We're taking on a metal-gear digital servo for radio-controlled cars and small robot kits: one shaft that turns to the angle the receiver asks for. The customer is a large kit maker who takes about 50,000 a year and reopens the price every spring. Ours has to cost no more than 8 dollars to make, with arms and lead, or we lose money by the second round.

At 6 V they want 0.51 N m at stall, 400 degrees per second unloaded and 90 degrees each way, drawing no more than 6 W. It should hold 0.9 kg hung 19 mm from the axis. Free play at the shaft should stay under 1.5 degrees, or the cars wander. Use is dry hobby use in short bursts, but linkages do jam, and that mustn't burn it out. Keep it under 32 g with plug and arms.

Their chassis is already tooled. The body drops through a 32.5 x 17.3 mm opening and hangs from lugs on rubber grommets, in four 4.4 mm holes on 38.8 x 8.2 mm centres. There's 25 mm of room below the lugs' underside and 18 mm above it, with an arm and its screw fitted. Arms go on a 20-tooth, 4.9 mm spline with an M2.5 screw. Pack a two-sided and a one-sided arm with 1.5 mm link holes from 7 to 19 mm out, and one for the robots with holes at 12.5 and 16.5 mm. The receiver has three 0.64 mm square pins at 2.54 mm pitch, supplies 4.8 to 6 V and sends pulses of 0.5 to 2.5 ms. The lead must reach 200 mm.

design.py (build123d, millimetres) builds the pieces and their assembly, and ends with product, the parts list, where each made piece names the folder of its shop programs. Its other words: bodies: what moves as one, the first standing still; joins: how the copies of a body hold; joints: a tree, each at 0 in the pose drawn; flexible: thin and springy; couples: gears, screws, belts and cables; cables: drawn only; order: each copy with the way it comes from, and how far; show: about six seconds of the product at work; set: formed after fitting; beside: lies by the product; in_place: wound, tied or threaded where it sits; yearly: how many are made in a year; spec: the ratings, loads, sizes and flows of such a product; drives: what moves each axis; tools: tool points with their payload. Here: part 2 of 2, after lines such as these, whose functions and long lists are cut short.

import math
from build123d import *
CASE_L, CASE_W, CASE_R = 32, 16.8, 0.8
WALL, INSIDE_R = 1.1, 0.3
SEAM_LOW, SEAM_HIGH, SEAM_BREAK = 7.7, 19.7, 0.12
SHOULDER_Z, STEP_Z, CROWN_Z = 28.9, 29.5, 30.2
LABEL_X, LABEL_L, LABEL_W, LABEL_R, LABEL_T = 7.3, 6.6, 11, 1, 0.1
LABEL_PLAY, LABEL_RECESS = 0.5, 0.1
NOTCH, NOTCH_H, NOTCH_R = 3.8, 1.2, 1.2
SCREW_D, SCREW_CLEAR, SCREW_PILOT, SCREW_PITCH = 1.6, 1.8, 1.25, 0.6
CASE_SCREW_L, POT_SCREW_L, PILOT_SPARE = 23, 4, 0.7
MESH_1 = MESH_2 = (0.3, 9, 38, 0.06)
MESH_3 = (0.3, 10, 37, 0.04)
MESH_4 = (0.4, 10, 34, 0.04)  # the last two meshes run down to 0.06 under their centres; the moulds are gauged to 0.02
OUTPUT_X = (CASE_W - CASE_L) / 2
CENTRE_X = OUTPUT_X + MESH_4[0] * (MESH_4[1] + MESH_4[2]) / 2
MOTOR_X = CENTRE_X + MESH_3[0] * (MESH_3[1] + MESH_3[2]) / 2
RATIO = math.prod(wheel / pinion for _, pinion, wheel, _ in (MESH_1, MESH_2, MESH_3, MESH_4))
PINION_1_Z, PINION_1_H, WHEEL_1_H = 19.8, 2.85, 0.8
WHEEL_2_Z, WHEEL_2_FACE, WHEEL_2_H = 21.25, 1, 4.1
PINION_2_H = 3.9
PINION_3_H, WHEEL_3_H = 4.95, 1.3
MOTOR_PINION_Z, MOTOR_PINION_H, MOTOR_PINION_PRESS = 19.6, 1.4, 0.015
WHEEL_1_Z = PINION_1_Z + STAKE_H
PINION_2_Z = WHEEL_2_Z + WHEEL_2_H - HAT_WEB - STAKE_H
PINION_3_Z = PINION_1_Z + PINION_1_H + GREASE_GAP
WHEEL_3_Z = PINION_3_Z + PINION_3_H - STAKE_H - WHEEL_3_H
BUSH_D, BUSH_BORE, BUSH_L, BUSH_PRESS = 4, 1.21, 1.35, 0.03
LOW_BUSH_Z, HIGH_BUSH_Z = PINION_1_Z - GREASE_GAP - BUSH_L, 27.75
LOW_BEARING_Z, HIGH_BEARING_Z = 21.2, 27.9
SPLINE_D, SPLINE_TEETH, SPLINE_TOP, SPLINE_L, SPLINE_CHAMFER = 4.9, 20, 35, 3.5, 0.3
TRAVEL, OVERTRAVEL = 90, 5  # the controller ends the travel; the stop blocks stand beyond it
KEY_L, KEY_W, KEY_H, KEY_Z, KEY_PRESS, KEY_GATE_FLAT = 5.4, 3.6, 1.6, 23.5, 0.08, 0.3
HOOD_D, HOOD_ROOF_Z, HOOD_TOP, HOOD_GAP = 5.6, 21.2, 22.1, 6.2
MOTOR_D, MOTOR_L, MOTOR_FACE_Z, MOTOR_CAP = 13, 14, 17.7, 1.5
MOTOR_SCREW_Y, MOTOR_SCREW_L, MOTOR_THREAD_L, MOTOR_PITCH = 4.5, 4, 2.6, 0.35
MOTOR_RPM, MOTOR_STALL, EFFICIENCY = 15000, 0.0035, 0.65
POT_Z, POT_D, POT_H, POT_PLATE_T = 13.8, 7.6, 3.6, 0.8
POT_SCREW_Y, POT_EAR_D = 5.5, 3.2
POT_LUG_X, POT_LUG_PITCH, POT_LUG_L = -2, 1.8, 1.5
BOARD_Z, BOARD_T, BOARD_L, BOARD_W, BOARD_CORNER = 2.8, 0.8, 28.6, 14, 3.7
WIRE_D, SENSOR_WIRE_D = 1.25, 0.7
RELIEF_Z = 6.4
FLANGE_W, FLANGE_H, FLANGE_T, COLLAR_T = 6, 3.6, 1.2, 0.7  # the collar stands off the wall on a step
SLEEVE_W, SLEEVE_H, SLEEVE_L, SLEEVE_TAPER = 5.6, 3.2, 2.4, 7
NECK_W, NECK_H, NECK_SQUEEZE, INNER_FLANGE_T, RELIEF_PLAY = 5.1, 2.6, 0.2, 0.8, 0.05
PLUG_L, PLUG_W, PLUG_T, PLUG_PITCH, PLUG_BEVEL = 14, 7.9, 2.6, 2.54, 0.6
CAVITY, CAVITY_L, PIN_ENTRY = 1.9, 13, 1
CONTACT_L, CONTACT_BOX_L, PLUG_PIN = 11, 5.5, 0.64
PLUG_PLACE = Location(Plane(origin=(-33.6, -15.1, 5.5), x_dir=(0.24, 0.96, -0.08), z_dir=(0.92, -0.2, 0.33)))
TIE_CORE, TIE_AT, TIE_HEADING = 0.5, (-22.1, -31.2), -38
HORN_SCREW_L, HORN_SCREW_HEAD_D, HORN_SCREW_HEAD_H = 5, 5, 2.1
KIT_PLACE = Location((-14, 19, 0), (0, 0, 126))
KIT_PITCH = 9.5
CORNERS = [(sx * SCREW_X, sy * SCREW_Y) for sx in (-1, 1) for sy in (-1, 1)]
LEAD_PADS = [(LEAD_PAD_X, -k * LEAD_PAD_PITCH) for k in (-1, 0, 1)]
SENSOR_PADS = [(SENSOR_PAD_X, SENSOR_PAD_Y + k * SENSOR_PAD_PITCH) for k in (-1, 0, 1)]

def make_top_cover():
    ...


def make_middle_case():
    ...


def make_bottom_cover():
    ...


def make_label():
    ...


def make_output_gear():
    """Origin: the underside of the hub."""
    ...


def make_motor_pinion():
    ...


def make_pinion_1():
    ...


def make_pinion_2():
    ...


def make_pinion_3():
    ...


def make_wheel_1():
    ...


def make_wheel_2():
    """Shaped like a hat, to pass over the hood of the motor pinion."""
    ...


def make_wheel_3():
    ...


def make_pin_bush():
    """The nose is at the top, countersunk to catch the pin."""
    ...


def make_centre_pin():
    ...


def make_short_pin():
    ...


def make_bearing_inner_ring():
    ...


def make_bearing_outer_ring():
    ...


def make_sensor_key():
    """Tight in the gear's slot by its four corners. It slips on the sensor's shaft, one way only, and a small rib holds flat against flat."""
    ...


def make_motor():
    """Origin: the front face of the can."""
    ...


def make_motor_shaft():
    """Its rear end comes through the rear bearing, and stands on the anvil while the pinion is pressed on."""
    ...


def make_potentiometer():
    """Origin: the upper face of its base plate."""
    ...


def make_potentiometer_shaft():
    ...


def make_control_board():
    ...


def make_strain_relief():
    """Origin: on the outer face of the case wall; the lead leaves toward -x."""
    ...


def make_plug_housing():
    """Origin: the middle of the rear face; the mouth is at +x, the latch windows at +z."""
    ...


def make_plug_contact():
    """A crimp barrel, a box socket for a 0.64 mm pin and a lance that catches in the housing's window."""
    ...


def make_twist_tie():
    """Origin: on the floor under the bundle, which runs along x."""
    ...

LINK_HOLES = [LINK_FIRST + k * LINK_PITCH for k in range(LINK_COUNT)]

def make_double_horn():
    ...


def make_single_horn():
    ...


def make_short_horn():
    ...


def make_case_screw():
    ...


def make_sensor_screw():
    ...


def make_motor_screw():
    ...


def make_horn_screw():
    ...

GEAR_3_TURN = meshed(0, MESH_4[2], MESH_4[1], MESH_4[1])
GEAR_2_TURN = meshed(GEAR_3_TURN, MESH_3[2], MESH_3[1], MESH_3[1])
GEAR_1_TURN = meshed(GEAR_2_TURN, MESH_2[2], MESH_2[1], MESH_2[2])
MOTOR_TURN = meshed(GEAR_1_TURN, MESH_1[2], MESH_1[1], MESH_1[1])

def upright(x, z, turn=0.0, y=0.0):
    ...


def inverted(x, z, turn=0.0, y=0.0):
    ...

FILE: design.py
# The folded lead: the place of its middle wire, and how far the ribbon leans to its right from upright.
LEAD_RUN = [
    (-22.4, -0.5, 6.6, -35), (-24.8, -3, 5.8, 5), (-26.1, -7, 4.9, 10), (-26.5, -12, 4.3, 20), (-26.5, -17.2, 3.8, 32), (-25.4, -22.8, 3, 25),
    (-22.7, -28.1, 2.4, 5), (-19.2, -31.1, 2.3, 0), (-13.7, -33.6, 2.8, 0), (-7.6, -35.4, 3.3, 0), (-2.2, -37.6, 3.8, 0), (1.4, -40.7, 4.2, 0),
    (2, -44.2, 4.5, 0), (-0.4, -46.6, 4.6, 0), (-4, -46.9, 4.3, 0), (-8.3, -45.2, 3.7, 5), (-13.3, -41.4, 3, 12), (-18.6, -36.9, 2.5, 5),
    (-21.6, -34.1, 2.3, 0), (-25.1, -31.4, 2.3, 0), (-30.2, -28, 2.2, 28), (-36.1, -25.2, 2, 45), (-43, -22.8, 1.9, 45), (-47.6, -21, 1.9, 40),
    (-49, -18.8, 1.9, 20), (-46.8, -17.4, 1.9, -10), (-42.5, -18.3, 1.9, -25), (-37.2, -20.9, 1.9, -22), (-30.4, -25.8, 2.1, -10),
    (-24.3, -30.4, 2.3, 0), (-20.8, -33.1, 2.3, 0), (-15.8, -37.3, 2.1, 0), (-10.1, -41.2, 2, 0), (-5.2, -43.7, 1.9, 0), (-1.6, -44.2, 1.9, 0),
    (-0.4, -42.2, 1.9, 0), (-2.9, -39.7, 1.9, 15), (-7.7, -37.6, 2, 22), (-13.2, -35.4, 2.2, 20), (-20, -32.1, 2.3, 0), (-23.5, -29.4, 2.3, 0),
]
LEAD_TAILS = {-1: [(-29, -24.9, 1.5), (-33.4, -20.2, 2.5)], 0: [(-28.8, -25.2, 2.9), (-33.5, -20.8, 4.9)], 1: [(-26.8, -26.3, 4.4), (-31.3, -20.9, 6.9)]}


def lead_wire(k):
    """One wire of the lead (-1 brown, 0 red, 1 orange), from its hole in the board to its contact in the plug."""
    spine = [Vector(-CASE_L / 2 - FLANGE_T - SLEEVE_L, 0, RELIEF_Z), *(Vector(row[:3]) for row in LEAD_RUN), Vector(LEAD_TAILS[0][0])]
    points = [spine[0] + Vector(0, -k * WIRE_D, 0)]
    for before, here, after, row in zip(spine, spine[1:], spine[2:], LEAD_RUN):
        right, lean = (after - before).cross(Vector(0, 0, 1)).normalized(), math.radians(row[3])
        points.append(here + (Vector(0, 0, math.cos(lean)) + right * math.sin(lean)) * k * WIRE_D)
    plug = Plane(PLUG_PLACE)
    entry, crimp = (plug.from_local_coords((x, k * PLUG_PITCH, 0)) for x in (0, CAVITY_L - CONTACT_L + 2))
    points += [*map(Vector, LEAD_TAILS[k]), entry]
    way = [((*LEAD_PADS[k + 1], BOARD_Z + BOARD_T), (-0.25, 0, 1)), ((-CASE_L / 2 + WALL + INNER_FLANGE_T + 0.3, -k * WIRE_D, RELIEF_Z), (-1, 0, 0)), (points[0], (-1, 0, 0))]
    way += [(b, ((b - a).normalized() + (c - b).normalized()).normalized()) for a, b, c in zip(points, points[1:], points[2:])]
    way += [(entry, plug.x_dir), (crimp, plug.x_dir)]
    return [["case", [round(v, 2) for v in at], [round(v, 3) for v in heading]] for at, heading in way]


# The loop in the sensor's wires, by which the board can lie beside the case while they are soldered:
# x and z, how far a wire has come across from its lug to its pad, and its heading in x and z
SENSOR_LOOP = [(-7.4, 9.3, 0, 1, 0), (-2.4, 10.4, 0, 1, 0.4), (0.9, 13.8, 0.2, 0, 1), (-1.3, 16.2, 0.6, -1, 0), (-3.5, 13.8, 0.95, -0.1, -1), (-5.9, 8.8, 1, -0.5, -1)]


def sensor_wire(k):
    lug, pad = [OUTPUT_X + POT_LUG_X, k * POT_LUG_PITCH, POT_Z - POT_PLATE_T - POT_LUG_L], [*SENSOR_PADS[k + 1], BOARD_Z + BOARD_T]
    loop = [["case", [x, round(lug[1] + across * (pad[1] - lug[1]), 2), z], [dx, 0.4 * (0 < across < 0.9), dz]] for x, z, across, dx, dz in SENSOR_LOOP]
    return [["case", lug, [0, 0, -1]], *loop, ["case", pad, [0, 0, -1]]]


if __name__ == "__main__":
    bush, inner_ring, outer_ring, contact = make_pin_bush(), make_bearing_inner_ring(), make_bearing_outer_ring(), make_plug_contact()
    case_screw, sensor_screw, motor_screw = make_case_screw(), make_sensor_screw(), make_motor_screw()
    assembly = Compound(children=[
        Location((0, 0, 0)) * make_middle_case(),  # Middle case-1
        Location((0, 0, 0)) * make_top_cover(),  # Top cover-1
        Location((0, 0, 0)) * make_bottom_cover(),  # Bottom cover-1
        *[inverted(x, NOTCH_H, y=y) * case_screw for x, y in CORNERS],  # Case screw
        upright(LABEL_X, CROWN_Z - LABEL_RECESS) * make_label(),  # Label-1
        upright(OUTPUT_X, LOW_BEARING_Z) * make_output_gear(),  # Output gear-1
        upright(OUTPUT_X, KEY_Z) * make_sensor_key(),  # Sensor key-1
        *[upright(OUTPUT_X, z) * inner_ring for z in (LOW_BEARING_Z, HIGH_BEARING_Z)],  # Bearing inner ring
        *[upright(OUTPUT_X, z) * outer_ring for z in (LOW_BEARING_Z, HIGH_BEARING_Z)],  # Bearing outer ring
        upright(CENTRE_X, PINION_3_Z, GEAR_3_TURN) * make_pinion_3(),  # Third pinion-1
        inverted(CENTRE_X, WHEEL_3_Z + WHEEL_3_H, GEAR_3_TURN) * make_wheel_3(),  # Third wheel-1
        inverted(MOTOR_X, PINION_2_Z + PINION_2_H, GEAR_2_TURN) * make_pinion_2(),  # Second pinion-1
        upright(MOTOR_X, WHEEL_2_Z, GEAR_2_TURN) * make_wheel_2(),  # Second wheel-1
        inverted(CENTRE_X, PINION_1_Z + PINION_1_H, GEAR_1_TURN) * make_pinion_1(),  # First pinion-1
        upright(CENTRE_X, WHEEL_1_Z, GEAR_1_TURN) * make_wheel_1(),  # First wheel-1
        upright(MOTOR_X, MOTOR_PINION_Z, MOTOR_TURN) * make_motor_pinion(),  # Motor pinion-1
        upright(CENTRE_X, LOW_BUSH_Z) * make_centre_pin(),  # Centre pin-1
        upright(MOTOR_X, HOOD_TOP) * make_short_pin(),  # Short pin-1
        upright(CENTRE_X, LOW_BUSH_Z) * bush,  # Pin bush-1
        *[inverted(x, HIGH_BUSH_Z + BUSH_L) * bush for x in (CENTRE_X, MOTOR_X)],  # Pin bush
        upright(MOTOR_X, MOTOR_FACE_Z) * make_motor(),  # Motor-1
        upright(MOTOR_X, MOTOR_FACE_Z) * make_motor_shaft(),  # Motor shaft-1
        *[upright(MOTOR_X, SEAM_HIGH, y=y) * motor_screw for y in (-MOTOR_SCREW_Y, MOTOR_SCREW_Y)],  # Motor screw
        upright(OUTPUT_X, POT_Z) * make_potentiometer(),  # Potentiometer-1
        upright(OUTPUT_X, POT_Z) * make_potentiometer_shaft(),  # Potentiometer shaft-1
        *[inverted(OUTPUT_X, POT_Z - POT_PLATE_T, y=y) * sensor_screw for y in (-POT_SCREW_Y, POT_SCREW_Y)],  # Sensor screw
        upright(0, BOARD_Z) * make_control_board(),  # Control board-1
        upright(-CASE_L / 2 - RELIEF_PLAY, RELIEF_Z) * make_strain_relief(),  # Strain relief-1
        PLUG_PLACE * make_plug_housing(),  # Plug housing-1
        *[PLUG_PLACE * Pos(0, k * PLUG_PITCH, 0) * contact for k in (-1, 0, 1)],  # Plug contact
        Location((*TIE_AT, 0), (0, 0, TIE_HEADING)) * make_twist_tie(),  # Twist tie-1
        KIT_PLACE * Pos(LINK_HOLES[-1], 0, 0) * make_double_horn(),  # Double horn-1
        KIT_PLACE * Pos(0, -KIT_PITCH, 0) * make_single_horn(),  # Single horn-1
        KIT_PLACE * Pos(KIT_PITCH, KIT_PITCH, 0) * make_short_horn(),  # Short horn-1
        KIT_PLACE * inverted(3 * KIT_PITCH, HORN_SCREW_HEAD_H, y=-KIT_PITCH) * make_horn_screw(),  # Horn screw-1
    ])

BLACK = "#2b2931 plastic"
MOTOR = "brushed DC servo motor 13 x 14, iron core, 6 V, 15000 rpm, 3.5 mN m and 1 A at stall"
POT = "servo potentiometer 5k linear, 220 deg, 2 mm D shaft, flange 11"
BEARING = "ball bearing MR85 open, 5 x 8 x 2"
STALL = round(MOTOR_STALL * RATIO * EFFICIENCY, 2)
ABOVE, BELOW = [0, 0, 1], [0, 0, -1]


def copies(name, count):
    return [f"{name}-{k + 1}" for k in range(count)]


def forming_thread(length):
    return [{"male": True, "d": SCREW_D, "pitch": -SCREW_PITCH, "from": [0, 0, 0], "to": [0, 0, -length]}]


def hinge(name, x, z, **more):
    return {"name": name, "type": "hinge", "on": "case", "moves": name, "at": [x, 0, z], "axis": ABOVE, **more}


product = {
    "name": "Digital metal-gear mini RC servo",
    "yearly": 50000,
    "pieces": {
        "Top cover": {"folder": "top_cover", "material": "ABS", "finish": BLACK},
        "Middle case": {"folder": "middle_case", "material": "ABS", "finish": BLACK},
        "Bottom cover": {"folder": "bottom_cover", "material": "ABS", "finish": BLACK},
        "Label": {"folder": "label", "material": "PET", "finish": "#4f7fe8 plastic"},
        "Output gear": {"folder": "output_gear", "material": "stainless steel 420", "finish": "stainless steel"},
        "Third pinion": {"folder": "third_pinion", "material": "cold-heading steel C10C", "finish": "steel", "set": True},
        "Third wheel": {"folder": "third_wheel", "material": "alloy steel 42CrMo4", "finish": "steel"},
        "Second pinion": {"folder": "second_pinion", "material": "cold-heading steel C10C", "finish": "steel", "set": True},
        "Second wheel": {"folder": "second_wheel", "material": "brass C360", "finish": "brass"},
        "First pinion": {"folder": "first_pinion", "material": "brass C260", "finish": "brass", "set": True},
        "First wheel": {"folder": "first_wheel", "material": "brass C360", "finish": "brass"},
        "Motor pinion": {"folder": "motor_pinion", "material": "brass C360", "finish": "brass"},
        "Pin bush": {"folder": "pin_bush", "material": "brass C360", "finish": "brass"},
        "Sensor key": {"folder": "sensor_key", "material": "PA6", "finish": "white plastic"},
        "Control board": {"folder": "control_board", "material": "FR4", "finish": "green plastic"},
        "Strain relief": {"folder": "strain_relief", "material": "TPE", "finish": "black rubber"},
        "Double horn": {"folder": "double_horn", "material": "PA6", "finish": "white plastic"},
        "Single horn": {"folder": "single_horn", "material": "PA6", "finish": "white plastic"},
        "Short horn": {"folder": "short_horn", "material": "PA6", "finish": "white plastic"},
        "Motor": {"bought": MOTOR, "material": "steel", "finish": "zinc steel", "grams": 7.9, "threads": [
            {"male": False, "d": SCREW_D, "pitch": MOTOR_PITCH, "from": [0, y, 0], "to": [0, y, -MOTOR_THREAD_L]} for y in (-MOTOR_SCREW_Y, MOTOR_SCREW_Y)]},
        "Motor shaft": {"bought": MOTOR, "material": "steel", "finish": "steel", "grams": 0.1},
        "Potentiometer": {"bought": POT, "material": "plastic", "finish": "dark green plastic", "grams": 0.6},
        "Potentiometer shaft": {"bought": POT, "material": "brass", "finish": "nickel", "grams": 0.3},
        "Bearing inner ring": {"bought": BEARING, "material": "steel", "finish": "steel", "grams": 0.1},
        "Bearing outer ring": {"bought": BEARING, "material": "steel", "finish": "steel", "grams": 0.2},
        "Centre pin": {"bought": "hardened ground steel pin 1.2 x 10.5", "material": "steel", "finish": "steel", "grams": 0.09},
        "Short pin": {"bought": "hardened ground steel pin 1.2 x 6.8", "material": "steel", "finish": "steel", "grams": 0.06},
        "Case screw": {"bought": "thread-forming pan head screw for plastics 1.6 x 23", "material": "steel", "finish": "blackened steel", "grams": 0.35, "threads": forming_thread(CASE_SCREW_L)},
        "Sensor screw": {"bought": "thread-forming pan head screw for plastics 1.6 x 4", "material": "steel", "finish": "zinc steel", "grams": 0.1, "threads": forming_thread(POT_SCREW_L)},
        "Motor screw": {"bought": "miniature low pan head screw M1.6 x 4", "material": "steel", "finish": "zinc steel", "grams": 0.1, "threads": [
            {"male": True, "d": SCREW_D, "pitch": MOTOR_PITCH, "from": [0, 0, 0], "to": [0, 0, -MOTOR_SCREW_L]}]},
        "Horn screw": {"bought": "ISO7045 M2.5x5"},
        "Plug housing": {"bought": "servo plug housing JR, 3 ways, 2.54 mm", "material": "plastic", "finish": "#1c1a28 plastic", "grams": 0.2},
        "Plug contact": {"bought": "crimp socket contact 2.54 mm, 3 A, for 26 AWG", "material": "phosphor bronze", "finish": "nickel", "grams": 0.06},
        "Twist tie": {"bought": "gold foil twist tie 4 mm", "material": "foil on wire", "finish": "gold", "grams": 0.1, "flexible": True},
    },
    "bodies": {
        "case": ["Middle case-1"],
        "output": ["Output gear-1", "Sensor key-1", "Potentiometer shaft-1", "Bearing outer ring-1", "Bearing inner ring-2"],
        "gear 3": ["Third pinion-1", "Third wheel-1"],
        "gear 2": ["Second pinion-1", "Second wheel-1"],
        "gear 1": ["First pinion-1", "First wheel-1"],
        "rotor": ["Motor shaft-1", "Motor pinion-1"],
    },
    "joins": [
        *[[f"{which} {part}-1" for part in ("pinion", "wheel")] + [how] for which in ("First", "Second", "Third") for how in ("press", "stake")],
        ["Motor pinion-1", "Motor shaft-1", "press"], ["Sensor key-1", "Output gear-1", "press"],
        ["Bearing inner ring-1", "Middle case-1", "press"], ["Bearing outer ring-2", "Top cover-1", "press"],
        ["Pin bush-1", "Middle case-1", "press"], ["Pin bush-2", "Top cover-1", "press"], ["Pin bush-3", "Top cover-1", "press"],
        ["Control board-1", "Motor-1", "solder"], ["Label-1", "Top cover-1", "glue"],
        *[[contact, "Plug housing-1", "snap"] for contact in copies("Plug contact", 3)],
    ],
    "joints": [
        hinge("output", OUTPUT_X, HIGH_BEARING_Z, range=[-TRAVEL, TRAVEL]),
        hinge("gear 3", CENTRE_X, WHEEL_3_Z), hinge("gear 2", MOTOR_X, PINION_2_Z), hinge("gear 1", CENTRE_X, WHEEL_1_Z), hinge("rotor", MOTOR_X, MOTOR_FACE_Z),
    ],
    "couples": [
        {"follows": "gear 3", "drive": "output", "ratio": -MESH_4[2] / MESH_4[1], "between": ["Third pinion-1", "Output gear-1"]},
        {"follows": "gear 2", "drive": "gear 3", "ratio": -MESH_3[2] / MESH_3[1], "between": ["Second pinion-1", "Third wheel-1"]},
        {"follows": "gear 1", "drive": "gear 2", "ratio": -MESH_2[2] / MESH_2[1], "between": ["First pinion-1", "Second wheel-1"]},
        {"follows": "rotor", "drive": "gear 1", "ratio": -MESH_1[2] / MESH_1[1], "between": ["Motor pinion-1", "First wheel-1"]},
    ],
    "drives": [{"joint": "output", "by": ["Motor-1", "Motor shaft-1"], "rated": round(STALL / 3, 2), "peak": STALL, "speed": round(6 * MOTOR_RPM / RATIO), "brake": False}],
    "tools": [{"on": "Output gear-1", "at": [OUTPUT_X, LINK_HOLES[-1], SPLINE_TOP], "payload_kg": 0.9}],
    # Supply: 4.8 to 6 V, 1 A at stall, from the receiver through the plug; red and brown wires to J1. Cutting it stops the servo.
    # The board's parts bear 8.4 V; motor and gears are sized for 6 V.
    # Motor: straight from that rail through the H-bridge Q1 to Q4; its tags are soldered into the board at M1.
    # Logic: 3.3 V, 5 mA, from the regulator U2, for the controller U1 and the potentiometer (three wires to RV1).
    # Guards: R9 pulls a broken wiper out of range, and U1 then opens the bridge; after 2 s without motion U1 cuts the drive to a third.
    # Command: a pulse of 0.5 to 2.5 ms on the orange wire, through R1 to U1, which is programmed at TP1 to TP3.
    "cables": [
        *[{"d": WIRE_D, "finish": colour, "through": lead_wire(k)} for k, colour in ((-1, "#5e3440 plastic"), (0, "#e8343c plastic"), (1, "#f9a242 plastic"))],
        *[{"d": SENSOR_WIRE_D, "finish": colour, "through": sensor_wire(k)} for k, colour in ((-1, "red plastic"), (0, "white plastic"), (1, "black plastic"))],
    ],
    "order": [
        {"put": ["Middle case-1"]},
        {"put": ["Pin bush-1", "Short pin-1"], "from": ABOVE, "travel": 10},
        {"group": "gear 1", "steps": [{"put": ["First wheel-1"]}, {"put": ["First pinion-1"], "from": ABOVE, "travel": 5}]},
        {"put": ["@gear 1"], "from": [0, -1, 0], "travel": 20},
        {"put": ["Centre pin-1"], "from": ABOVE, "travel": 15},
        {"put": ["Bearing outer ring-1", "Bearing inner ring-1"], "from": ABOVE, "travel": 8},
        # the potentiometer comes with its wires on, and its shaft is turned to neutral, with the flat toward +y
        {"put": ["Potentiometer-1", "Potentiometer shaft-1"], "from": BELOW, "travel": 25},
        {"put": copies("Sensor screw", 2), "from": BELOW, "travel": 15},
        {"group": "motor", "steps": [{"put": ["Motor-1", "Motor shaft-1"]}, {"put": ["Motor pinion-1"], "from": ABOVE, "travel": 5}]},
        {"put": ["@motor"], "from": BELOW, "travel": 20},
        {"put": copies("Motor screw", 2), "from": ABOVE, "travel": 15},
        {"group": "gear 2", "steps": [{"put": ["Second wheel-1"]}, {"put": ["Second pinion-1"], "from": ABOVE, "travel": 5}]},
        {"put": ["@gear 2"], "from": ABOVE, "travel": 12},
        {"group": "output", "steps": [{"put": ["Output gear-1"]}, {"put": ["Sensor key-1"], "from": BELOW, "travel": 6}]},
        {"put": ["@output"], "from": ABOVE, "travel": 12},
        {"group": "gear 3", "steps": [{"put": ["Third pinion-1"]}, {"put": ["Third wheel-1"], "from": ABOVE, "travel": 5}]},
        {"put": ["@gear 3"], "from": ABOVE, "travel": 15},
        {"group": "top", "steps": [
            {"put": ["Top cover-1"]},
            {"put": ["Pin bush-2", "Pin bush-3"], "from": BELOW, "travel": 12},
            {"put": ["Bearing outer ring-2", "Bearing inner ring-2"], "from": BELOW, "travel": 12}]},
        {"put": ["@top"], "from": ABOVE, "travel": 20},
        # lead and sensor wires are soldered while the board lies beside the case; it then goes on the motor's tags, and the relief follows on the lead
        {"put": ["Control board-1"], "from": BELOW, "travel": 10},
        {"put": ["Strain relief-1"], "path": [[0, 0, -0.7], [-8, 0, 0]]},
        {"put": ["Bottom cover-1"], "from": BELOW, "travel": 12},
        {"put": copies("Case screw", 4), "from": BELOW, "travel": 28},
        {"put": ["Label-1"], "from": ABOVE, "travel": 8},
        {"group": "plug", "steps": [{"put": ["Plug housing-1"]}, {"put": copies("Plug contact", 3), "from": list(-Plane(PLUG_PLACE).x_dir), "travel": 15}]},
        {"put": ["@plug"], "from": ABOVE, "travel": 15},
        {"put": ["Twist tie-1"], "in_place": "tied"},
        {"put": ["Double horn-1", "Single horn-1", "Short horn-1", "Horn screw-1"], "from": ABOVE, "travel": 10},
    ],
    "beside": ["Double horn-1", "Single horn-1", "Short horn-1", "Horn screw-1"],
    "show": [
        {"move": {"output": TRAVEL}, "seconds": 1.2}, {"move": {"output": -TRAVEL}, "seconds": 2},
        {"move": {"output": TRAVEL / 2}, "seconds": 1.6}, {"move": {"output": 0}, "seconds": 1.2},
    ],
    "spec": {"grams": 26, "volts": 6, "watts": 6, "loads": [{"joint": "output", "newton_metres": STALL}]},
}
